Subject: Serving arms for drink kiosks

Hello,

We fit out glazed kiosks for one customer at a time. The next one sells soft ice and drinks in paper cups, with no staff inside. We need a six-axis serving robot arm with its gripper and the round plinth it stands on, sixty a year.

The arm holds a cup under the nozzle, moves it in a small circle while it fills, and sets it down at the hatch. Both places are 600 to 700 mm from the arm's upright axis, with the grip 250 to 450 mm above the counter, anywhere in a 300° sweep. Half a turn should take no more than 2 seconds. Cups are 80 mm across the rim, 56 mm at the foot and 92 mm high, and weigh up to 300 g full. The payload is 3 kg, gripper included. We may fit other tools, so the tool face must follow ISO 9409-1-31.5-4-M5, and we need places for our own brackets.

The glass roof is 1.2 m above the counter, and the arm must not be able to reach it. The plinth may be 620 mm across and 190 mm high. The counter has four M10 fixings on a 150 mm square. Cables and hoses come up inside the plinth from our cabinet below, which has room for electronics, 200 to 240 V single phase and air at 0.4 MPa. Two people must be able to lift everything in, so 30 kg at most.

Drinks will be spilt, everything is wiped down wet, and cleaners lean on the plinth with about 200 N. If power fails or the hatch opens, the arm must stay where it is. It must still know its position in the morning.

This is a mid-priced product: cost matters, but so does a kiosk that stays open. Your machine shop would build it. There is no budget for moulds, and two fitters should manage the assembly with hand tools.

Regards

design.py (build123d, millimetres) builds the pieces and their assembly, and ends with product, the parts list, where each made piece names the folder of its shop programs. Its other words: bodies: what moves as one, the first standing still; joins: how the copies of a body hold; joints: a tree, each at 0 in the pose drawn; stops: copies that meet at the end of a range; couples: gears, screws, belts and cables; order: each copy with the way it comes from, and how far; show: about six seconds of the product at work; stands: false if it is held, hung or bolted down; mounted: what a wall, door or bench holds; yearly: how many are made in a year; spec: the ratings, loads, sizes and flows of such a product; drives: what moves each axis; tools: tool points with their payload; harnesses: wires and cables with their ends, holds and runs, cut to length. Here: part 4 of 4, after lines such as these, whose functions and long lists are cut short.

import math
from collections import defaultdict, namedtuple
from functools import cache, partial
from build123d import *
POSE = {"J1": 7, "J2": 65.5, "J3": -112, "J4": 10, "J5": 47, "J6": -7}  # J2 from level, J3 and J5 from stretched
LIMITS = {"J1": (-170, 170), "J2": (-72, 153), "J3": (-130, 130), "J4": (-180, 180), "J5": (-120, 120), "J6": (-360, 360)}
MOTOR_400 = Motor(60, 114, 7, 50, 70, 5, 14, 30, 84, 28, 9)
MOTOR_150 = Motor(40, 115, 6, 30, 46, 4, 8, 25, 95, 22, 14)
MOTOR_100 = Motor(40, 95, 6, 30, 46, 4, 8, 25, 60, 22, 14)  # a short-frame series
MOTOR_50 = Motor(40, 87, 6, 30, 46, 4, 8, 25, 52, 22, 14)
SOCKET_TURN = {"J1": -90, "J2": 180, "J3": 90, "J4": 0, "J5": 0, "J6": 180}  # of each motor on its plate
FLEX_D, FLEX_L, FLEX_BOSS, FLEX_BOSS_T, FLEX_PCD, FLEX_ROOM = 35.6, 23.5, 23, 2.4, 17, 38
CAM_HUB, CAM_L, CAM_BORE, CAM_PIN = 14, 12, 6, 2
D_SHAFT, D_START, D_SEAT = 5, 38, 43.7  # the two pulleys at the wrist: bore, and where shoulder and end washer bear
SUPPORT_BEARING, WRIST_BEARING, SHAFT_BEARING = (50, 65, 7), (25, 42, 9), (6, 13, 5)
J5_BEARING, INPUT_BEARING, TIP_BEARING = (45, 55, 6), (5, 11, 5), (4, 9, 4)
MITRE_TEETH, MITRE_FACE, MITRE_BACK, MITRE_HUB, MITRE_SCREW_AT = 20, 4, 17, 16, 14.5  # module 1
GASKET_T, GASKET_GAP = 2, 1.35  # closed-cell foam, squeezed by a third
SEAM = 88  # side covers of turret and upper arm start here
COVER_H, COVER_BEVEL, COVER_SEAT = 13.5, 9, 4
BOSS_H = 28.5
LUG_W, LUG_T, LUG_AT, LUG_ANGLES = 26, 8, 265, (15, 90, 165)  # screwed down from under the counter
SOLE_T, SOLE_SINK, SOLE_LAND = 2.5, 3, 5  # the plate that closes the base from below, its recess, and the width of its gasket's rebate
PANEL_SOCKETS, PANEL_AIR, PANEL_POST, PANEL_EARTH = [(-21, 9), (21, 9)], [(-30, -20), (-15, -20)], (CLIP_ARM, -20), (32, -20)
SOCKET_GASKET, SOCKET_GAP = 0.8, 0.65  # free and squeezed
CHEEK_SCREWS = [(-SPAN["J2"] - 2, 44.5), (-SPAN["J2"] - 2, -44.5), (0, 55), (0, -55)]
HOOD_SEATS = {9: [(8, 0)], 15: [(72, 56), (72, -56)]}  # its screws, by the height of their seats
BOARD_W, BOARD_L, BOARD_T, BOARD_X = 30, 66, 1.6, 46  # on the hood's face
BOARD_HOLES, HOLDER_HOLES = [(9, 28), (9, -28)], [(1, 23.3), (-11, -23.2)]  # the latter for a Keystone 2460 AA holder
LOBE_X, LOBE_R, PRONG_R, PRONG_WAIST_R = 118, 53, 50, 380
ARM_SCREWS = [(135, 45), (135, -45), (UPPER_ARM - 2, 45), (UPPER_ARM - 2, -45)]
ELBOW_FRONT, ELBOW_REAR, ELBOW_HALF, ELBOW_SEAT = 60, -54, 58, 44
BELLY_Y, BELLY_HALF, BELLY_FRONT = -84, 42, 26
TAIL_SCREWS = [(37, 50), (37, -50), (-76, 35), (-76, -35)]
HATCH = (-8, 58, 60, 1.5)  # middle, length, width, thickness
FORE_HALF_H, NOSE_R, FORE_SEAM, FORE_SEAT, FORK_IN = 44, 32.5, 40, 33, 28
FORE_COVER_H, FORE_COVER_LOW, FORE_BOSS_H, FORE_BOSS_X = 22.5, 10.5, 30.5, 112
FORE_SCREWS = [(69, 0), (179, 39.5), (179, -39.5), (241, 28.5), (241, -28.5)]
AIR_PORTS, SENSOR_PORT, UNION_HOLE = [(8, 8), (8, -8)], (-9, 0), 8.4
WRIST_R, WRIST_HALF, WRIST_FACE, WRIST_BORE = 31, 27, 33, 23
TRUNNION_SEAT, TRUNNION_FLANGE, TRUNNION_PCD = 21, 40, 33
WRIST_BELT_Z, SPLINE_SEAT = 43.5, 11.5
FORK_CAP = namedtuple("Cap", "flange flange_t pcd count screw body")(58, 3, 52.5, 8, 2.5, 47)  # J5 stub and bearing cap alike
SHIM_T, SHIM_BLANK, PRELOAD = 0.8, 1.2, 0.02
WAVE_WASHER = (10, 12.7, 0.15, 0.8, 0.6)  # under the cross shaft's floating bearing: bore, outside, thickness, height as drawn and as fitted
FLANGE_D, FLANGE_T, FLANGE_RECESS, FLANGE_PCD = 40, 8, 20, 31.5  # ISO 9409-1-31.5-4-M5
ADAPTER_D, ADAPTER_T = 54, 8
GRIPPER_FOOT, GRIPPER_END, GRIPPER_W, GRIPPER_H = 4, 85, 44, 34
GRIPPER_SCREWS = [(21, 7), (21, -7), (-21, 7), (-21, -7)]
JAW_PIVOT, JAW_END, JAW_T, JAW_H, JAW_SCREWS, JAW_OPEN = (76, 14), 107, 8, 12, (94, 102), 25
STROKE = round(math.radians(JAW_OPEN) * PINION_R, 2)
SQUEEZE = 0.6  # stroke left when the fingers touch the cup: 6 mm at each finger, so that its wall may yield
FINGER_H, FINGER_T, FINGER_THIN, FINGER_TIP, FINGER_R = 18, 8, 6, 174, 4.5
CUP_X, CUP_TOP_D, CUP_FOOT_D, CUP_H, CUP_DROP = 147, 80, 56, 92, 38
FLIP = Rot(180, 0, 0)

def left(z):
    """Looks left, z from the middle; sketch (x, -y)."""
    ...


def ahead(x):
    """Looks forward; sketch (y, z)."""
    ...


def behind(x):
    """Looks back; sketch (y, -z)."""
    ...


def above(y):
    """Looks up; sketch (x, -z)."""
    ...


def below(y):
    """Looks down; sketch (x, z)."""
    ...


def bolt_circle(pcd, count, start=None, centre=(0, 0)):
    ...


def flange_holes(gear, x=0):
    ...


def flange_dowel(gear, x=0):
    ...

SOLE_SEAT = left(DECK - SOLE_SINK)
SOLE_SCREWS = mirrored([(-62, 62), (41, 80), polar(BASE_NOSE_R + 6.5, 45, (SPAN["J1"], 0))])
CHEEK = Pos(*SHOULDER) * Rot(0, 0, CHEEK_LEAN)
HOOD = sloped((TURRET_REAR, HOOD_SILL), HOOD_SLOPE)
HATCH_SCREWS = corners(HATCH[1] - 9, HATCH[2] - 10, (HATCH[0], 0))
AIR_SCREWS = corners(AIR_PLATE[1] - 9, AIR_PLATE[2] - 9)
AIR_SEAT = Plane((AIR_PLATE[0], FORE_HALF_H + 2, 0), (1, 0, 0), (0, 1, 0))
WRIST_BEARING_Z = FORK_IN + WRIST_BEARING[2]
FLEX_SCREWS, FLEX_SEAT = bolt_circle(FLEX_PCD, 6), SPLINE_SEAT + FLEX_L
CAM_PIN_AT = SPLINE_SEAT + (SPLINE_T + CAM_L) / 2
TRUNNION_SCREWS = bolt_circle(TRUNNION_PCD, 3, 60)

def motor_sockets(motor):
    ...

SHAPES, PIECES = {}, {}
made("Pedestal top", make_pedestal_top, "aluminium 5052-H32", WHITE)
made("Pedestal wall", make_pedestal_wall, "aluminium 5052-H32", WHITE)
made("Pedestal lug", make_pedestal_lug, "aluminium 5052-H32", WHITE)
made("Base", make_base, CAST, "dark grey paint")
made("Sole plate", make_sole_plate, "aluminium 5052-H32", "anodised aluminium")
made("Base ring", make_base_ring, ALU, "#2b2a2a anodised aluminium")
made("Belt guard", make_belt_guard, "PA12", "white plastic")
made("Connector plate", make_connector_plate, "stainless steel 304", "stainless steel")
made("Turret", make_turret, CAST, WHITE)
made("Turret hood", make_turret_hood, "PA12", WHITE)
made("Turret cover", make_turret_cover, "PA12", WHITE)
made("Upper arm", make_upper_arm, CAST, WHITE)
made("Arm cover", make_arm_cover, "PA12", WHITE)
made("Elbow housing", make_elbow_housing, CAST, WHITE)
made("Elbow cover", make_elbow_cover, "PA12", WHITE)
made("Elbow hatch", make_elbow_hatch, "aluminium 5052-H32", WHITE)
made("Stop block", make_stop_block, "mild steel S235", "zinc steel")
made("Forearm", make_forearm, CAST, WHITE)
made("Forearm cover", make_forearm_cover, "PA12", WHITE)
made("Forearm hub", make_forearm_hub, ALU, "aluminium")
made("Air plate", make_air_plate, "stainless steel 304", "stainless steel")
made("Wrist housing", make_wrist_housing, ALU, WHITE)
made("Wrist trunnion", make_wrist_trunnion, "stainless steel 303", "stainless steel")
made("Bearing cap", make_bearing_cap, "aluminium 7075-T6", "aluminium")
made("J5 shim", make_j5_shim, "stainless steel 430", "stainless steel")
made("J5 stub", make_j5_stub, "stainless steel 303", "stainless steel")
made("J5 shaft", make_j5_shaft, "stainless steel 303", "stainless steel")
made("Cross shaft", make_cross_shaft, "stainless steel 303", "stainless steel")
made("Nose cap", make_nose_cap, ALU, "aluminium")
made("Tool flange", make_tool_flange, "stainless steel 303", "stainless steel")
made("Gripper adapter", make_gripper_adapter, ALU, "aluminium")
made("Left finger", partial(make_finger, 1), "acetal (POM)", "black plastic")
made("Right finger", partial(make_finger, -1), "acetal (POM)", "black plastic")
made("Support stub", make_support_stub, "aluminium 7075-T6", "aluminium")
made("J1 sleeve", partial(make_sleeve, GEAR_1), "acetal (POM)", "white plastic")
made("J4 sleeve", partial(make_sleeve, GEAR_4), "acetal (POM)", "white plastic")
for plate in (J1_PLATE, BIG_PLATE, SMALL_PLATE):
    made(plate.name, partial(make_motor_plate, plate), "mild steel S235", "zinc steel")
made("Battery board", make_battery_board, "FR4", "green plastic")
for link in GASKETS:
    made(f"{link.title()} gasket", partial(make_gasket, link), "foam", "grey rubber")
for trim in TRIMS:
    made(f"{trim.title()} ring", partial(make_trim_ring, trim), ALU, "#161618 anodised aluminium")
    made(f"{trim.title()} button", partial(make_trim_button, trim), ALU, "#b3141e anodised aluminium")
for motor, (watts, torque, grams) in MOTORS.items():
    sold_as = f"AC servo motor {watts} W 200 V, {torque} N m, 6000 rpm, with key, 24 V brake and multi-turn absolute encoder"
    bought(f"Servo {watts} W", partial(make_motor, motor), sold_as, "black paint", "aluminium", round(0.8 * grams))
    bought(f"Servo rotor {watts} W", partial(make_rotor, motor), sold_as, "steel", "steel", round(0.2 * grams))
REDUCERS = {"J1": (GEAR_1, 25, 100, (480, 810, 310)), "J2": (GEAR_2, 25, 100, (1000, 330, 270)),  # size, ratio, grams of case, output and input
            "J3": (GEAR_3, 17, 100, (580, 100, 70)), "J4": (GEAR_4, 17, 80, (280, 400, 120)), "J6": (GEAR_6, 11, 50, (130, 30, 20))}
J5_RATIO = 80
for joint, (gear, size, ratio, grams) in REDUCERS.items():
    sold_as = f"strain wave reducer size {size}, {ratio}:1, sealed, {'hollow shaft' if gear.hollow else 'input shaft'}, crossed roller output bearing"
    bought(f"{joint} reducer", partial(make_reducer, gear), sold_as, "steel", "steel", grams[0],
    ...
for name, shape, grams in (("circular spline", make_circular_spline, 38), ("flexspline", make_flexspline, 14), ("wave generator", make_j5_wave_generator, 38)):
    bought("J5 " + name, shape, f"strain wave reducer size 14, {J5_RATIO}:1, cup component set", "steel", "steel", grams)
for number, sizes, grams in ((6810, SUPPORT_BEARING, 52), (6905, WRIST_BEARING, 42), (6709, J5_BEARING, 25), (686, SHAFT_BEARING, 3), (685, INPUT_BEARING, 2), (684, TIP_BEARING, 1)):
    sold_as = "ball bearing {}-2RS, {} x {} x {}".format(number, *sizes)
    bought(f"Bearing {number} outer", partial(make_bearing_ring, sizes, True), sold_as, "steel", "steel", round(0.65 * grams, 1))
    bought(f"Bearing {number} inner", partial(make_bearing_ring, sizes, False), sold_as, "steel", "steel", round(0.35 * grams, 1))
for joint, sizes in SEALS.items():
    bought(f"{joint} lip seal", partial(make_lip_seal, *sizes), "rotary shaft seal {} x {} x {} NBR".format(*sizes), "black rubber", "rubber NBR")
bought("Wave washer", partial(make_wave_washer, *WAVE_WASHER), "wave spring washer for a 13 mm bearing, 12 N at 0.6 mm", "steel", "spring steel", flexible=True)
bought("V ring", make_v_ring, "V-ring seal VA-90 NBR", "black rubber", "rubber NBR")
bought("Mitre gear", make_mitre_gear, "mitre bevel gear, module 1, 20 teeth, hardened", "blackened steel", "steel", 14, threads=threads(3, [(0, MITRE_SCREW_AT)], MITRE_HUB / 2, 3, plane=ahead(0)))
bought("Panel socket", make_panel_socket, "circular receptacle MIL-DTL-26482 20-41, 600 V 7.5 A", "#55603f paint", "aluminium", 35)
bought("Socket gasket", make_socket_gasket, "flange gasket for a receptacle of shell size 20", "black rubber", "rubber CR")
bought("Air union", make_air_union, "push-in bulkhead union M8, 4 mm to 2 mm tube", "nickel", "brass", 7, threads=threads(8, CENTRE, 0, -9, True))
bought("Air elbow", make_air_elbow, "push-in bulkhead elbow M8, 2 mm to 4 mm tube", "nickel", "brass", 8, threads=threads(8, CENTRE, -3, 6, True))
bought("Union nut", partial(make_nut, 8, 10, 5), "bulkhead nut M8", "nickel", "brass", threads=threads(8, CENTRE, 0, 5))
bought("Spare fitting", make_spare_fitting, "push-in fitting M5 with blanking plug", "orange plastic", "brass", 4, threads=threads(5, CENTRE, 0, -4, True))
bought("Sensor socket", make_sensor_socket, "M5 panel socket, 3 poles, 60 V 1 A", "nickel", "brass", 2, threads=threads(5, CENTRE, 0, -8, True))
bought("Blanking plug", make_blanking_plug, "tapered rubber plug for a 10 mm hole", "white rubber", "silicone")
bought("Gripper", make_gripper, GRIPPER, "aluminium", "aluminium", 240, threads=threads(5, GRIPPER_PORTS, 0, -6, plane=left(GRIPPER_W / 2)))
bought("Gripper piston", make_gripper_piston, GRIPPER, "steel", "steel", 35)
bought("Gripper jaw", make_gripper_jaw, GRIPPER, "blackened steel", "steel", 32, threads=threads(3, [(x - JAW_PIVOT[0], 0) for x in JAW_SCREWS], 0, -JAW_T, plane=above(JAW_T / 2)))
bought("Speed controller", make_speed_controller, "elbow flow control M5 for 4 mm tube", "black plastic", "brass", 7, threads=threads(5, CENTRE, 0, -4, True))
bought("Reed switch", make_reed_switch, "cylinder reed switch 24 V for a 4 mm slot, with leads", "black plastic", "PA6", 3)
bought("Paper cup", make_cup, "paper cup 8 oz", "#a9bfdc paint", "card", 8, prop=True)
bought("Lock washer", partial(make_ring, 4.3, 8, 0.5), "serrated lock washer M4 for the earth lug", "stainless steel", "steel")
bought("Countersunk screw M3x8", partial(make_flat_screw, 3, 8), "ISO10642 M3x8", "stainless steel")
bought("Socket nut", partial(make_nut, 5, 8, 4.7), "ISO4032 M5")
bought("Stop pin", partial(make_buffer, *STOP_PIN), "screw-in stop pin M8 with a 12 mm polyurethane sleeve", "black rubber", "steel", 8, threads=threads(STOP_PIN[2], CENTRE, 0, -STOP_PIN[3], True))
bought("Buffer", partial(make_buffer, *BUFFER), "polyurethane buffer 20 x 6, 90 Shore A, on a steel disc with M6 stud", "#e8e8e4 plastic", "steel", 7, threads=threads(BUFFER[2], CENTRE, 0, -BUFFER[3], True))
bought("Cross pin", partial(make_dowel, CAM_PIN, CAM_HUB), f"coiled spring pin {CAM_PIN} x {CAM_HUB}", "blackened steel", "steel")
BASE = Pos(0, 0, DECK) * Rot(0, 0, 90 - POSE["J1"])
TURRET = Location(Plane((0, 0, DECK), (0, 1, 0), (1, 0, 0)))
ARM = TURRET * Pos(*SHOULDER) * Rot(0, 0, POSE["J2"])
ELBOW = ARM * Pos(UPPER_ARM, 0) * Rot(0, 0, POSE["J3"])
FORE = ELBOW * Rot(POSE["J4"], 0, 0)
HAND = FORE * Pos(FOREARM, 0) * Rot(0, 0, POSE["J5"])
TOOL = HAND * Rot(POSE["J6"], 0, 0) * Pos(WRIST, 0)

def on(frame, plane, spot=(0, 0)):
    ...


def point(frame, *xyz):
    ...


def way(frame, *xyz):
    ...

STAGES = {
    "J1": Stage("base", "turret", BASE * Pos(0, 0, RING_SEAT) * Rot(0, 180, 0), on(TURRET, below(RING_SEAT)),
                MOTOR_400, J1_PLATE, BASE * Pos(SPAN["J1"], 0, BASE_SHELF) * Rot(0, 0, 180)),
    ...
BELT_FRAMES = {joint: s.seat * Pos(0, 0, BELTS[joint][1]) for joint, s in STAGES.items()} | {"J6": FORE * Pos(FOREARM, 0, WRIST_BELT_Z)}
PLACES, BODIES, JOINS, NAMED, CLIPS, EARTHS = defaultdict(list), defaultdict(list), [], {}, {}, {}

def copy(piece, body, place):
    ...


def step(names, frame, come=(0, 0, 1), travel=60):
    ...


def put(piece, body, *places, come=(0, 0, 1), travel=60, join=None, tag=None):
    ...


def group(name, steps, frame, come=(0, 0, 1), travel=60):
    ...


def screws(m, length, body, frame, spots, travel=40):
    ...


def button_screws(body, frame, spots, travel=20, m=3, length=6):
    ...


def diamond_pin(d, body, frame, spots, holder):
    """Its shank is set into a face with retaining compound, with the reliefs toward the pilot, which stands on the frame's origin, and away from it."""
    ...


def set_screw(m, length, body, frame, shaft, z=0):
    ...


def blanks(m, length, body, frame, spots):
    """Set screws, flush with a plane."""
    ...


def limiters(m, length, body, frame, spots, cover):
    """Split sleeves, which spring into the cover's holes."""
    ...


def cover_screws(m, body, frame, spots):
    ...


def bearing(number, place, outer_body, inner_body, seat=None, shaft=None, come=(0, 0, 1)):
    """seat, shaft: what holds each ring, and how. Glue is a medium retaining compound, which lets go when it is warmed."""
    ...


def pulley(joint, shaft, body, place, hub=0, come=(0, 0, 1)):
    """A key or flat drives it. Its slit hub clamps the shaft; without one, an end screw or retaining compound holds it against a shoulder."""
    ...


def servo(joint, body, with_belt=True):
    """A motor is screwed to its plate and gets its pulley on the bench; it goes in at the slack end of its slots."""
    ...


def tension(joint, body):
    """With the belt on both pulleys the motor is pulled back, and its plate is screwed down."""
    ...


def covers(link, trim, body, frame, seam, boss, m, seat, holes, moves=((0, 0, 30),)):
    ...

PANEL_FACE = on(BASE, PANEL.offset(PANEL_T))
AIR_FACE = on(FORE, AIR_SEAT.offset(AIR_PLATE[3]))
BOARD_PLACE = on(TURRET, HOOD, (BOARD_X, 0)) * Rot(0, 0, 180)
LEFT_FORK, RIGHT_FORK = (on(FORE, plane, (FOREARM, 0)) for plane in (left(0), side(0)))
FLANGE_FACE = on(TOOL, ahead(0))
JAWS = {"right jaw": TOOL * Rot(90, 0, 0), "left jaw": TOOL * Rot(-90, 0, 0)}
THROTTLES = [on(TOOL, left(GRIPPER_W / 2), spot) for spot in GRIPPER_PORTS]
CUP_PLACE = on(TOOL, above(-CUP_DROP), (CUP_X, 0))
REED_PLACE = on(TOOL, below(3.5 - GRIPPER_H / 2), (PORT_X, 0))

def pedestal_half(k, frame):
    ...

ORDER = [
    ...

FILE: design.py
    *group("J5 drive", [
        put("J5 stub", "forearm", LEFT_FORK),
        diamond_pin(3, "forearm", STAGES["J5"].seat * FLIP, flange_dowel(FORK_CAP), "J5 stub-1"),
        bearing(685, LEFT_FORK * Pos(0, 0, D_START - INPUT_BEARING[2]), "forearm", "J5 input", ("J5 stub-1", "glue"), None, (0, 0, -1)),
        put("J5 flexspline", "forearm", LEFT_FORK, come=(0, 0, -1)),
        screws(4, 6, "forearm", on(LEFT_FORK, left(FLEX_BOSS_T - FLEX_SEAT)), FLEX_SCREWS),
        *group("J5 shaft", [
            put("J5 shaft", "J5 input", LEFT_FORK),
            put("J5 wave generator", "J5 input", LEFT_FORK, come=(0, 0, -1)),
            put("Cross pin", "J5 input", on(LEFT_FORK, ahead(-CAM_HUB / 2), (0, CAM_PIN_AT)), join=("J5 wave generator-1", "press"))], LEFT_FORK, (0, 0, -1)),
        *pulley("J5", D_SHAFT, "J5 input", BELT_FRAMES["J5"])], LEFT_FORK),
    screws(FORK_CAP.screw, 8, "forearm", LEFT_FORK * Pos(0, 0, FORE_SEAT + FORK_CAP.flange_t), flange_holes(FORK_CAP)),
    *group("trunnion", [
        put("Wrist trunnion", "wrist", HAND),
        bearing(686, HAND * Pos(0, 0, MITRE_BACK + 1), "wrist", "cross shaft", come=(0, 0, -1)),
        put("Wave washer", "wrist", HAND * Pos(0, 0, WRIST_BEARING_Z - SHAFT_BEARING[2] - WAVE_WASHER[4] / 2)),
        bearing(686, HAND * Pos(0, 0, WRIST_BEARING_Z - SHAFT_BEARING[2]), "wrist", "cross shaft"),
        put("Cross shaft", "cross shaft", HAND),
        put("Mitre gear", "cross shaft", HAND, come=(0, 0, -1)),
        set_screw(3, 4, "cross shaft", HAND, SHAFT_BEARING[0], MITRE_SCREW_AT)], HAND),
    screws(3, 8, "wrist", HAND * Pos(0, 0, TRUNNION_SEAT + 3), TRUNNION_SCREWS),
    put("J5 shim", "forearm", RIGHT_FORK * Pos(0, 0, FORE_SEAT - SHIM_T)),
    *group("bearing cap", [
        put("Bearing cap", "forearm", RIGHT_FORK),
        bearing(6905, HAND * Pos(0, 0, FORK_IN), "forearm", "wrist", ("Bearing cap-1", "press"), ("Wrist trunnion-1", "glue"), (0, 0, -1))], RIGHT_FORK),
    screws(FORK_CAP.screw, 8, "forearm", RIGHT_FORK * Pos(0, 0, FORE_SEAT + FORK_CAP.flange_t), flange_holes(FORK_CAP)),
    blanks(3, 3, "forearm", RIGHT_FORK * Pos(0, 0, FORE_SEAT + FORK_CAP.flange_t), flange_dowel(FORK_CAP)),
    *pulley("J6", D_SHAFT, "cross shaft", HAND * Pos(0, 0, WRIST_BELT_Z)),
    *servo("J5", "forearm"),
    tension("J5", "forearm"),
    *servo("J6", "forearm"),
    tension("J6", "forearm"),
    *group("air plate", [
        put("Air plate", "forearm", on(FORE, AIR_SEAT)),
        put("Air elbow", "forearm", *[AIR_FACE * Pos(*spot) for spot in AIR_PORTS], come=(0, 0, -1)),
        put("Union nut", "forearm", *[AIR_FACE * Pos(*spot) for spot in AIR_PORTS]),
        put("Sensor socket", "forearm", AIR_FACE * Pos(*SENSOR_PORT)),
        put("Socket nut", "forearm", on(FORE, AIR_SEAT, SENSOR_PORT) * FLIP)], AIR_FACE, travel=30),
    screws(3, 8, "forearm", AIR_FACE, AIR_SCREWS),
    put("Battery board", "turret", BOARD_PLACE, travel=45),
    button_screws("turret", BOARD_PLACE * Pos(0, 0, BOARD_T), BOARD_HOLES),
    # Covers
    put("Sole gasket", "base", on(BASE, SOLE_SEAT.offset(-GASKET_GAP)), travel=20),
    put("Sole plate", "base", on(BASE, SOLE_SEAT), travel=20),
    put("Countersunk screw M3x8", "base", *[on(BASE, SOLE_SEAT.offset(SOLE_T - 0.04), spot) for spot in SOLE_SCREWS], travel=20),
    put("Hood gasket", "turret", on(TURRET, HOOD), travel=20),
    put("Turret hood", "turret", TURRET, come=tuple(HOOD.z_dir), travel=30),
    *[screws(4, seat + 5, "turret", on(TURRET, HOOD.offset(seat)), spots) for seat, spots in HOOD_SEATS.items()],
    *covers("Turret", "Shoulder", "turret", TURRET * CHEEK, SEAM, (0, BOSS_H), 4, COVER_SEAT, CHEEK_SCREWS),
    *covers("Forearm", "Forearm", "forearm", FORE, FORE_SEAM, (FORE_BOSS_X, FORE_BOSS_H), 3, COVER_SEAT + 1, FORE_SCREWS, ((0, 0, 12), (12, 0, 0), (0, 0, 20))),
    *covers("Arm", "Arm", "upper arm", ARM, SEAM, (LOBE_X, BOSS_H), 4, COVER_SEAT, ARM_SCREWS),
    put("Elbow hatch", "elbow", on(ELBOW, below(BELLY_Y + 2)), travel=10),
    button_screws("elbow", on(ELBOW, below(BELLY_Y + 2 - HATCH[3])), HATCH_SCREWS, 12),
    put("Elbow gasket", "elbow", on(ELBOW, behind(ELBOW_REAR))),
    *group("elbow cover", [
        put("Elbow cover", "elbow", ELBOW),
        limiters(4, COVER_SEAT, "elbow", on(ELBOW, behind(ELBOW_REAR)), TAIL_SCREWS, "Elbow cover-1")], ELBOW, (-1, 0, 0)),
    cover_screws(4, "elbow", on(ELBOW, behind(ELBOW_REAR - COVER_SEAT)), TAIL_SCREWS),
    # Gripper
    put("Gripper adapter", "flange", FLANGE_FACE),
    screws(5, 10, "flange", FLANGE_FACE * Pos(0, 0, ADAPTER_T - 5.3), bolt_circle(FLANGE_PCD, 4)),
    step([copy("Gripper", "flange", TOOL), copy("Gripper piston", "piston", TOOL), *[copy("Gripper jaw", jaw, frame * Pos(*JAW_PIVOT)) for jaw, frame in JAWS.items()]], FLANGE_FACE),
    screws(3, 10, "flange", on(TOOL, ahead(ADAPTER_T + GRIPPER_FOOT)), GRIPPER_SCREWS, 110),
    put("Speed controller", "flange", *THROTTLES),
    put("Reed switch", "flange", REED_PLACE, join=("Gripper-1", "press")),  # its own grub screw clamps it in the slot
    *[s for jaw, frame in JAWS.items() for s in (
        step([copy(jaw.split()[0].title() + " finger", jaw, JAWS["left jaw"])], frame, (0, 1, 0)),
        screws(3, FINGER_T + JAW_T, jaw, on(frame, above(JAW_PIVOT[1] + JAW_T / 2 + FINGER_T)), [(x, 0) for x in JAW_SCREWS]))],
    put("Paper cup", "cup", CUP_PLACE),
    # The pedestal's halves, each TIG welded inside, close round the base and are set down on the ring's ledge
    *pedestal_half(1, BASE),
    *pedestal_half(2, BASE * Rot(0, 0, 180)),
]


# ---- Joints, gearing and drives
def hinge(name, body, moves, frame, axis=(0, 0, 1), **more):
    return {"name": name, "type": "hinge", "on": body, "moves": moves, "at": point(frame, 0, 0, 0), "axis": way(frame, *axis), **more}


RATINGS = {"J1": (40, 82, 250), "J2": (67, 157, 200), "J3": (24, 54, 250), "J4": (7.8, 23, 320), "J5": (7.8, 23, 320), "J6": (3.5, 8, 500)}
JOINTS, COUPLES, DRIVES = [], [], []
for joint, s in STAGES.items():
    rotor, fast, driven = joint + " rotor", joint + " input", "cross shaft" if joint == "J6" else joint + " input"
    if joint == "J5":
        reach, ratio, output = FORE_SEAT - WRIST_HALF, J5_RATIO + 1, "J5 circular spline-1"
    else:
        gear, _, ratio, _ = REDUCERS[joint]
        reach, ratio, output = gear.out_l, ratio + 1 if gear.hollow else -ratio, f"{joint} reducer output-1"
    JOINTS += [hinge(joint, s.on, s.moves, s.seat * Pos(0, 0, -reach), (0, 0, -1), range=[end - POSE[joint] for end in LIMITS[joint]]),
               hinge(fast, s.on, fast, s.seat, (0, 0, -1)),
               hinge(rotor, "forearm" if joint == "J6" else s.on, rotor, s.motor_seat)]
    COUPLES.append({"follows": fast, "drive": joint, "ratio": ratio, "between": [f"{joint} wave generator-1", output], "unit": True})
    if joint == "J6":
        JOINTS.append(hinge(driven, "wrist", driven, HAND * Pos(0, 0, FORK_IN)))
        COUPLES.append({"follows": driven, "drive": fast, "ratio": -1, "between": ["Mitre gear-2", "Mitre gear-1"]})
    COUPLES.append({"follows": rotor, "drive": driven, "between": [body.capitalize() + " pulley-1" for body in (rotor, driven)], "belt": NAMED[joint + " belt"]})
    DRIVES.append({"joint": joint, "by": [NAMED[joint + " motor"], NAMED[rotor]], **dict(zip(("rated", "peak", "speed"), RATINGS[joint])), "brake": True})
DRIVES[-1]["with"] = "J5"
JOINTS.append({"name": "grip", "type": "slide", "on": "flange", "moves": "piston", "at": point(TOOL, 40, 0, 0), "axis": way(TOOL, 1, 0, 0), "range": [-SQUEEZE, STROKE]})
DRIVES.append({"joint": "grip", "by": ["Gripper-1", "Gripper piston-1"], "rated": 165, "peak": 200, "speed": 30})  # at 0.4 and 0.49 MPa
for k, (jaw, frame) in enumerate(JAWS.items(), 1):
    JOINTS.append(hinge(jaw, "flange", jaw, frame * Pos(*JAW_PIVOT), range=[-JAW_OPEN * SQUEEZE / STROKE, JAW_OPEN]))
    COUPLES.append({"follows": jaw, "drive": "grip", "ratio": JAW_OPEN / STROKE, "between": [f"Gripper jaw-{k}", "Gripper piston-1"], "unit": True})
JOINTS.append({"name": "cup", "type": "slide", "on": "right jaw", "moves": "cup", "at": point(CUP_PLACE, 0, 0, CUP_DROP), "axis": way(CUP_PLACE, 0, 0, 1),
               "range": [0, CUP_DROP + FINGER_H], "loose": True})  # the fingers squeeze it with 8 N each, which carries 6 N, and it stays behind when they open

# ---- Wiring
# The cabinet under the counter (200-240 V, 1.5 kVA, with the mains breaker and the 24 V fuses) feeds the two sockets on the base:
#   U, V, W  200 V from one servo drive an axis, by the power socket: J1 and J2 2.6 A, J3 1.5 A, J4 to J6 1.1 A;
#            the drives are limited to the reducers' peak torques, which is 4.8 A at most
#   BK       24 V from each drive's brake output, by the power socket: 0.33 A (J1, J2) or 0.26 A to release, then held at 12 V,
#            so that the two brakes in the closed forearm give off 3 W
#   PE       by the power socket: a wire to each motor, and one each to connector plate, turret, upper arm, elbow and forearm
#   5V, D    from each drive's encoder port, 0.15 A, by the signal socket to the encoder's own plug; D is RS-485 on a twisted pair
#   VBAT     3.6 V from an AA lithium cell under the hood, 20 uA an encoder while the cabinet is off
#   GRIP     24 V input for the gripper's reed switch, 10 mA, by the signal socket and the forearm's socket
#   Air      0.4 MPa from a 5/2 valve in the cabinet, by two tubes
# The kiosk's stop button and hatch switch open a two-channel safety relay there, which removes torque and drops all brakes.
# The cabinet's cables are screened as far as the sockets' shells, and its drives have output chokes. Inside the earthed castings
# there is no screen or jacket, which the joints would break: fine-stranded wires and 2 mm tubes lie loose and greased between
# the clips, so that each twists by itself, round the bends too. The wires bear 2500 degrees a metre and the tubes 1000;
# J1 and J4 ask 610 and 580 over their free lengths.
ENDS, WIRES, CABLES = dict(EARTHS), [], []
for k, name in enumerate(("power", "signal")):
    back = PANEL_FACE * Pos(*PANEL_SOCKETS[k], SOCKET_GAP - 10)
    pins = [*bolt_circle(24, 20), *bolt_circle(16, 14), *bolt_circle(8, 6), (0, 0)]
    ENDS[name] = {"on": f"Panel socket-{k + 1}", "by": "solder", "at": point(back, 0, 0, 0), "out": way(back, 0, 0, -1),
                  "pins": {str(n): point(back, *spot) for n, spot in enumerate(pins, 1)}, "keyed": "insert turned to position " + "NW"[k]}


for k, (joint, s) in enumerate(STAGES.items()):
    power, encoder = joint + " power", joint + " encoder"
    for name, plug, spot in zip((power, encoder), ("Micro-Fit 2x3", "JST PHD 2x3"), motor_sockets(s.motor)):
        socket = s.motor_seat * Rot(0, 0, SOCKET_TURN[joint]) * Pos(*spot, -s.motor.socket_at)
        ENDS[name] = {"on": NAMED[joint + " motor"], "by": plug, "at": point(socket, 0, 0, 0), "out": way(socket, 0, 0, -1),
                      "row": way(socket, *((1, 0, 0) if s.motor is MOTOR_400 else (0, 1, 0))), "keyed": "by the lengths of the branches"}
        if s.on in ("forearm", "wrist"):
            ENDS[name]["after"] = f"@{joint} motor"
    size, amps, brake = {MOTOR_400: ("AWG20", 2.6, 0.33), MOTOR_150: ("AWG22", 1.5, 0.26), MOTOR_100: ("AWG24", 1.1, 0.26), MOTOR_50: ("AWG24", 1.1, 0.26)}[s.motor]
    lines = [("U", size, "red", amps), ("V", size, "white", amps), ("W", size, "black", amps), ("PE", size, "green-yellow", 0), ("BK+", "AWG26", "yellow", brake), ("BK-", "AWG26", "blue", brake)]
    for n, (net, gauge, colour, load) in enumerate(lines, 1):
        WIRES.append([net if net == "PE" else f"{joint}_{net}", f"power.{6 * k + n}", f"{power}.{n}", f"{gauge} PTFE flex {colour}", load])
    lines = [("5V", "red", 0.15), ("0V", "black", 0.15), ("D+", "twisted pair white", 0.02), ("D-", "twisted pair blue", 0.02)]
    for n, (net, colour, load) in enumerate(lines, 1):
        WIRES.append([f"{joint}_{net}", f"signal.{4 * k + n}", f"{encoder}.{n}", f"AWG28 PTFE flex {colour}", load])
    WIRES += [["VBAT", f"battery.{2 * k + 2}", f"{encoder}.5", "AWG28 PTFE flex brown", 0.001], ["GND", f"battery.{2 * k + 1}", f"{encoder}.6", "AWG28 PTFE flex grey", 0.001]]
ENDS["forearm earth"]["after"] = ENDS["forearm earth"]["on"]
ENDS["battery"] = {"board": "Battery board-1", "ref": "J1"}
ENDS["sensor"] = {"on": "Sensor socket-1", "by": "solder", "at": point(AIR_FACE, *SENSOR_PORT, -8), "out": way(AIR_FACE, 0, 0, -1), "row": way(AIR_FACE, 0, 1, 0), "pitch": 2,
                  "fitted_in_place": True}
WIRES += [["PE", f"power.{pin}", name + ".1", "AWG20 PTFE flex green-yellow", 0] for pin, name in enumerate(EARTHS, 37)]
WIRES += [["GRIP_24V", "signal.37", "sensor.1", "AWG26 PTFE flex brown", 0.01], ["GRIP_IN", "signal.38", "sensor.2", "AWG26 PTFE flex blue", 0.01]]
TOOL_ENDS = {"plug": {"on": "Sensor socket-1", "by": "M5 3", "at": point(AIR_FACE, *SENSOR_PORT, 6), "out": way(AIR_FACE, 0, 0, 1)},
             "reed": {"on": "Reed switch-1", "by": "lead", "at": point(REED_PLACE, -11, 0, 4.6), "out": way(REED_PLACE, -2, 0, 1)}}
TOOL_CABLES = [{"kind": "white 2x0.14 robot cable", "d": 2.7, "from": "plug", "to": "reed", "cores": [["GRIP_24V", "1", "1", "brown", 0.01], ["GRIP_IN", "2", "2", "blue", 0.01]]}]
for k, line in enumerate(("open", "shut")):
    ENDS[line + " in"] = {"on": f"Air union-{k + 1}", "by": "fitting", "at": point(PANEL_FACE, *PANEL_AIR[k], -13), "out": way(PANEL_FACE, 0, 0, -1)}
    ENDS[line + " out"] = {"on": f"Air elbow-{k + 1}", "by": "fitting", "at": point(AIR_FACE * Pos(*AIR_PORTS[k]), -9, 0, -13), "out": way(AIR_FACE, -1, 0, 0)}
    CABLES.append({"kind": "orange PU hose 2x1.2", "d": 2, "from": line + " in", "to": line + " out"})
    TOOL_ENDS[line + " in"] = {"on": f"Air elbow-{k + 1}", "by": "fitting", "at": point(AIR_FACE, *AIR_PORTS[k], 9), "out": way(AIR_FACE, 0, 0, 1)}
    TOOL_ENDS[line + " out"] = {"on": f"Speed controller-{k + 1}", "by": "fitting", "at": point(THROTTLES[k], -17, 0, 9), "out": way(THROTTLES[k], -1, 0, 0)}
    TOOL_CABLES.append({"kind": "orange PU hose 4x2", "d": 4, "from": line + " in", "to": line + " out"})


def via(frame, *points):
    return [point(frame, *xyz) for xyz in points]


def to_motor(hold, joint, lengths, points):
    return [[hold, length, *points, f"{joint} {plug}"] for plug, length in zip(("power", "encoder"), lengths)]


HARNESSES = [
    {"name": "Arm", "after": "@connector plate", "ends": ENDS, "wires": WIRES, "cables": CABLES,
     "holds": CLIPS,
     "runs": [["power", 135, *via(BASE, (-58, 18, -112), (-38, 10, -146), (-14, 3, -150)), "base"],
              ["signal", 140, *via(BASE, (-58, -24, -110), (-38, -20, -146), (-14, -6, -150)), "base"],
              ["base earth", 120, *via(BASE, (-50, -22, -146), (-14, -6, -150)), "base"],
              ["open in", 120, *via(BASE, (-45, 22, -144), (-14, 6, -152)), "base"],
              ["shut in", 115, *via(BASE, (-45, 10, -144), (-14, 2, -152)), "base"],
              *to_motor("base", "J1", (75, 85), via(BASE, (0, 0, -146), (18, 0, -156))),
              ["base", 280, *via(TURRET, (-1, -90, 0), (0, -45, 0), (0, 2, 0), (-15, 25, -5), (-40, 42, -14), (-54, 46, 0), (-34, 44, 16)), "turret"],
              *to_motor("turret", "J2", (85, 95), via(TURRET, (-29, 54, 55), (-25, 78, 50))),
              ["turret", 130, *via(TURRET, (-34, 56, 54), (-52, 52, 44), (-58, 50, 20)), "battery"],
              ["turret", 125, *via(TURRET, (-22, 46, 60), (0, 62, 80)), "cheek"],
              ["cheek", 70, *via(TURRET * CHEEK, (-96, -12, 84)), "turret earth"],
              ["cheek", 255, *via(TURRET * CHEEK, (-30, 0, 86), (-4, 0, 66)), *via(ARM, (-3, 0, 30), (8, 0, 0), (36, 0, 4), (54, 0, 36)), "lobe"],
              *to_motor("lobe", "J3", (75, 90), via(ARM, (108, -14, 56))),
              ["lobe", 85, "prong"],
              ["prong", 65, *via(ARM, (124, -8, 86)), "upper arm earth"],
              ["prong", 200, *via(ARM, (190, 0, 90), (228, 0, 88), (256, 0, 72)), *via(ELBOW, (-3, 2, 50)), "elbow"],
              *to_motor("elbow", "J4", (120, 130), via(ELBOW, (-22, -2, 38), (-52, -20, 32), (-70, -38, 28))),
              ["elbow", 70, *via(ELBOW, (-26, 6, 40), (-50, 8, 40)), "elbow earth"],
              ["elbow", 310, *via(ELBOW, (-16, 32, 8), (-32, 34, -22), (-60, 20, -30), (-76, 4, -12), (-58, 0, 0), (0, 0, 0), (19, 0, 0), (50, 0, 0)), "hub"],
              *to_motor("hub", "J5", (95, 115), via(FORE, (84, -10, 2), (90, -27, 14), (94, -28, 34))),
              *to_motor("hub", "J6", (125, 140), via(FORE, (84, -10, -2), (94, -29, -8), (126, -30, -12), (139, -29, -34))),
              ["hub", 75, *via(FORE, (84, -10, 2), (90, -27, 14), (98, -30, 30)), "forearm earth"],
              ["hub", 82, *via(FORE, (84, 12, 0), (96, 29, 0)), "sensor"],
              ["hub", 80, *via(FORE, (84, 12, -4), (98, 32, -8)), "open out"],
              ["hub", 80, *via(FORE, (84, 12, 4), (98, 32, 8)), "shut out"]]},
    {"name": "Gripper", "after": "Reed switch-1", "ends": TOOL_ENDS, "cables": TOOL_CABLES,
     "holds": {"top": {"at": point(FORE, 156, 90, -34), "along": way(TURRET, 10, -4, -3)},
               "end": {"at": point(TOOL, 22, -40, -35), "along": way(TOOL, -1, 0, 0)}},
     "runs": [["plug", 65, "top"], ["open in", 53, "top"], ["shut in", 65, "top"],
              {"via": ["top", 475, *via(TURRET, (455, 310, -42), (555, 280, -56), (615, 228, -62), (600, 170, -60), (535, 152, -42)), "end"], "cover": "grey conduit 10"},
              ["end", 85, *via(TOOL, (0, -24, -32)), "open out"], ["end", 95, *via(TOOL, (-2, -16, -35)), "shut out"], ["end", 90, *via(TOOL, (0, -44, -18), (10, -32, -2)), "reed"]]},
]


def move(seconds, grip=0, **angles):
    return {"move": {**{joint: angle - POSE[joint] for joint, angle in angles.items()}, "grip": grip}, "seconds": seconds}


def placed(piece):
    shape = SHAPES[piece]()
    return [place * shape for place in PLACES[piece]]


if __name__ == "__main__":
    assembly = Compound(children=[
        *placed("Base"),  # Base
        *placed("Servo 400 W"),  # Servo 400 W
        *placed("Servo rotor 400 W"),  # Servo rotor 400 W
        *placed("J1 motor plate"),  # J1 motor plate
        *placed("Screw M5x12"),  # Screw M5x12
        *placed("J1 rotor pulley"),  # J1 rotor pulley
        *placed("Screw M3x10"),  # Screw M3x10
        *placed("Belt 340"),  # Belt 340
        *placed("J1 reducer"),  # J1 reducer
        *placed("J1 reducer output"),  # J1 reducer output
        *placed("J1 wave generator"),  # J1 wave generator
        *placed("Diamond pin 4x8"),  # Diamond pin 4x8
        *placed("J1 input pulley"),  # J1 input pulley
        *placed("Base ring"),  # Base ring
        *placed("Screw M4x20"),  # Screw M4x20
        *placed("Dowel 6x20"),  # Dowel 6x20
        *placed("Screw M6x16"),  # Screw M6x16
        *placed("Washer screw M4x12"),  # Washer screw M4x12
        *placed("Belt guard"),  # Belt guard
        *placed("Screw M3x8"),  # Screw M3x8
        *placed("J1 sleeve"),  # J1 sleeve
        *placed("V ring"),  # V ring
        *placed("Stop pin"),  # Stop pin
        *placed("Turret"),  # Turret
        *placed("Buffer"),  # Buffer
        *placed("Blanking plug"),  # Blanking plug
        *placed("Set screw M4x4"),  # Set screw M4x4
        *placed("Set screw M3x4"),  # Set screw M3x4
        *placed("Standoff M4x15"),  # Standoff M4x15
        *placed("Standoff M4x10"),  # Standoff M4x10
        *placed("Lock washer"),  # Lock washer
        *placed("Screw M4x6"),  # Screw M4x6
        *placed("Upper arm"),  # Upper arm
        *placed("Set screw M6x5"),  # Set screw M6x5
        *placed("J2 lip seal"),  # J2 lip seal
        *placed("J2 reducer"),  # J2 reducer
        *placed("J2 reducer output"),  # J2 reducer output
        *placed("J2 wave generator"),  # J2 wave generator
        *placed("J2 input pulley"),  # J2 input pulley
        *placed("Washer screw M6x12"),  # Washer screw M6x12
        *placed("Screw M5x20"),  # Screw M5x20
        *placed("Washer screw M8x20"),  # Washer screw M8x20
        *placed("Support stub"),  # Support stub
        *placed("Bearing 6810 outer"),  # Bearing 6810 outer
        *placed("Bearing 6810 inner"),  # Bearing 6810 inner
        *placed("Screw M3x12"),  # Screw M3x12
        *placed("Motor plate 60"),  # Motor plate 60
        *placed("Belt 385"),  # Belt 385
        *placed("J2 rotor pulley"),  # J2 rotor pulley
        *placed("Elbow housing"),  # Elbow housing
        *placed("J3 lip seal"),  # J3 lip seal
        *placed("J4 reducer"),  # J4 reducer
        *placed("J4 reducer output"),  # J4 reducer output
        *placed("J4 wave generator"),  # J4 wave generator
        *placed("Diamond pin 3x8"),  # Diamond pin 3x8
        *placed("J4 input pulley"),  # J4 input pulley
        *placed("Screw M3x16"),  # Screw M3x16
        *placed("Standoff M4x25"),  # Standoff M4x25
        *placed("Standoff M4x50"),  # Standoff M4x50
        *placed("Belt 210"),  # Belt 210
        *placed("Servo 100 W"),  # Servo 100 W
        *placed("Servo rotor 100 W"),  # Servo rotor 100 W
        *placed("Servo 50 W"),  # Servo 50 W
        *placed("Servo rotor 50 W"),  # Servo rotor 50 W
        *placed("Motor plate 40"),  # Motor plate 40
        *placed("Screw M4x10"),  # Screw M4x10
        *placed("J4 rotor pulley"),  # J4 rotor pulley
        *placed("Screw M2.5x8"),  # Screw M2.5x8
        *placed("Washer screw M4x10"),  # Washer screw M4x10
        *placed("Stop block"),  # Stop block
        *placed("Button screw M5x16"),  # Button screw M5x16
        *placed("Spare fitting"),  # Spare fitting
        *placed("J3 reducer"),  # J3 reducer
        *placed("J3 reducer output"),  # J3 reducer output
        *placed("J3 wave generator"),  # J3 wave generator
        *placed("J3 input pulley"),  # J3 input pulley
        *placed("Washer screw M3x8"),  # Washer screw M3x8
        *placed("Screw M4x16"),  # Screw M4x16
        *placed("Washer screw M5x12"),  # Washer screw M5x12
        *placed("Servo 150 W"),  # Servo 150 W
        *placed("Servo rotor 150 W"),  # Servo rotor 150 W
        *placed("Belt 435"),  # Belt 435
        *placed("J3 rotor pulley"),  # J3 rotor pulley
        *placed("J4 sleeve"),  # J4 sleeve
        *placed("Forearm hub"),  # Forearm hub
        *placed("Washer screw M3x10"),  # Washer screw M3x10
        *placed("Forearm"),  # Forearm
        *placed("Screw M4x12"),  # Screw M4x12
        *placed("Wrist housing"),  # Wrist housing
        *placed("Bearing 684 outer"),  # Bearing 684 outer
        *placed("Bearing 684 inner"),  # Bearing 684 inner
        *placed("J5 circular spline"),  # J5 circular spline
        *placed("Bearing 6709 outer"),  # Bearing 6709 outer
        *placed("Bearing 6709 inner"),  # Bearing 6709 inner
        *placed("Button screw M4x6"),  # Button screw M4x6
        *placed("J6 reducer"),  # J6 reducer
        *placed("J6 reducer output"),  # J6 reducer output
        *placed("J6 wave generator"),  # J6 wave generator
        *placed("Mitre gear"),  # Mitre gear
        *placed("Nose cap"),  # Nose cap
        *placed("Screw M3x25"),  # Screw M3x25
        *placed("J6 lip seal"),  # J6 lip seal
        *placed("Tool flange"),  # Tool flange
        *placed("J5 stub"),  # J5 stub
        *placed("Bearing 685 outer"),  # Bearing 685 outer
        *placed("Bearing 685 inner"),  # Bearing 685 inner
        *placed("J5 flexspline"),  # J5 flexspline
        *placed("J5 shaft"),  # J5 shaft
        *placed("J5 wave generator"),  # J5 wave generator
        *placed("Cross pin"),  # Cross pin
        *placed("J5 input pulley"),  # J5 input pulley
        *placed("Washer screw M2.5x6"),  # Washer screw M2.5x6
        *placed("Wrist trunnion"),  # Wrist trunnion
        *placed("Bearing 686 outer"),  # Bearing 686 outer
        *placed("Bearing 686 inner"),  # Bearing 686 inner
        *placed("Wave washer"),  # Wave washer
        *placed("J5 shim"),  # J5 shim
        *placed("Cross shaft"),  # Cross shaft
        *placed("Bearing cap"),  # Bearing cap
        *placed("Bearing 6905 outer"),  # Bearing 6905 outer
        *placed("Bearing 6905 inner"),  # Bearing 6905 inner
        *placed("Set screw M3x3"),  # Set screw M3x3
        *placed("Cross shaft pulley"),  # Cross shaft pulley
        *placed("J5 rotor pulley"),  # J5 rotor pulley

        *placed("Belt 309"),  # Belt 309
        *placed("J6 rotor pulley"),  # J6 rotor pulley
        *placed("Connector plate"),  # Connector plate
        *placed("Panel socket"),  # Panel socket
        *placed("Button screw M3x6"),  # Button screw M3x6
        *placed("Air union"),  # Air union
        *placed("Union nut"),  # Union nut
        *placed("Standoff M4x80"),  # Standoff M4x80
        *placed("Cable clip 8"),  # Cable clip 8
        *placed("Cable clip 6.5"),  # Cable clip 6.5
        *placed("Screw M4x8"),  # Screw M4x8
        *placed("Cable clip 9.5"),  # Cable clip 9.5
        *placed("Air plate"),  # Air plate
        *placed("Air elbow"),  # Air elbow
        *placed("Sensor socket"),  # Sensor socket
        *placed("Socket nut"),  # Socket nut
        *placed("Battery board"),  # Battery board
        *placed("Socket gasket"),  # Socket gasket
        *placed("Button screw M3x8"),  # Button screw M3x8
        *placed("Deck gasket"),  # Deck gasket
        *placed("Sole gasket"),  # Sole gasket
        *placed("Sole plate"),  # Sole plate
        *placed("Countersunk screw M3x8"),  # Countersunk screw M3x8
        *placed("Hood gasket"),  # Hood gasket
        *placed("Turret hood"),  # Turret hood
        *placed("Screw M4x14"),  # Screw M4x14
        *placed("Turret cover"),  # Turret cover
        *placed("Shoulder ring"),  # Shoulder ring
        *placed("Shoulder button"),  # Shoulder button
        *placed("Limiter M4"),  # Limiter M4
        *placed("Limiter M3"),  # Limiter M3
        *placed("Turret gasket"),  # Turret gasket
        *placed("Forearm cover"),  # Forearm cover
        *placed("Forearm ring"),  # Forearm ring
        *placed("Forearm button"),  # Forearm button
        *placed("Forearm gasket"),  # Forearm gasket
        *placed("Arm cover"),  # Arm cover
        *placed("Arm ring"),  # Arm ring
        *placed("Arm button"),  # Arm button
        *placed("Arm gasket"),  # Arm gasket
        *placed("Elbow hatch"),  # Elbow hatch
        *placed("Elbow gasket"),  # Elbow gasket
        *placed("Elbow cover"),  # Elbow cover
        *placed("Dowel 5x12"),  # Dowel 5x12
        *placed("Gripper adapter"),  # Gripper adapter
        *placed("Screw M5x10"),  # Screw M5x10
        *placed("Gripper"),  # Gripper
        *placed("Gripper piston"),  # Gripper piston
        *placed("Gripper jaw"),  # Gripper jaw
        *placed("Speed controller"),  # Speed controller
        *placed("Reed switch"),  # Reed switch
        *placed("Right finger"),  # Right finger
        *placed("Left finger"),  # Left finger
        *placed("Paper cup"),  # Paper cup
        *placed("Pedestal wall"),  # Pedestal wall
        *placed("Pedestal lug"),  # Pedestal lug
        *placed("Pedestal top"),  # Pedestal top
    ])

product = {
    "name": "Six-axis serving robot arm with cup gripper",
    "yearly": 60,
    "pieces": PIECES,
    "bodies": dict(BODIES),
    "joins": JOINS,
    "joints": JOINTS,
    "stops": [{"joint": "grip", "at": at, "between": ["Gripper piston-1", "Gripper-1"]} for at in (-SQUEEZE, STROKE)],
    "couples": COUPLES,
    "drives": DRIVES,
    "tools": [{"on": "Tool flange-1", "at": point(TOOL, 0, 0, 0), "payload_kg": 3}],
    "harnesses": HARNESSES,
    "order": ORDER,
    "stands": False,
    "mounted": ["Base-1", *[f"Pedestal lug-{k + 1}" for k in range(2 * len(LUG_ANGLES))]],
    "show": [move(0.5, J1=10, J2=69, J3=-117, J4=14, J5=49, J6=-9),
             move(0.5, J1=4, J2=69, J3=-117, J4=6, J5=48, J6=-4),
             move(0.9, J1=0, J2=100, J3=-125, J4=0, J5=25, J6=0),
             move(1.4, J1=150, J2=55, J3=-95, J5=40),
             move(0.3, STROKE),
             move(0.3),
             move(1.4, J1=-40, J2=85, J3=-85, J4=-170, J5=0, J6=170),
             move(1.4, **POSE)],
    "spec": {"grams": 23900,  # an estimate: 20 kg of arm, 0.45 of gripper, 3.45 of pedestal
             "mates": [["Tool flange-1", "PCD 31.5"]]},
}
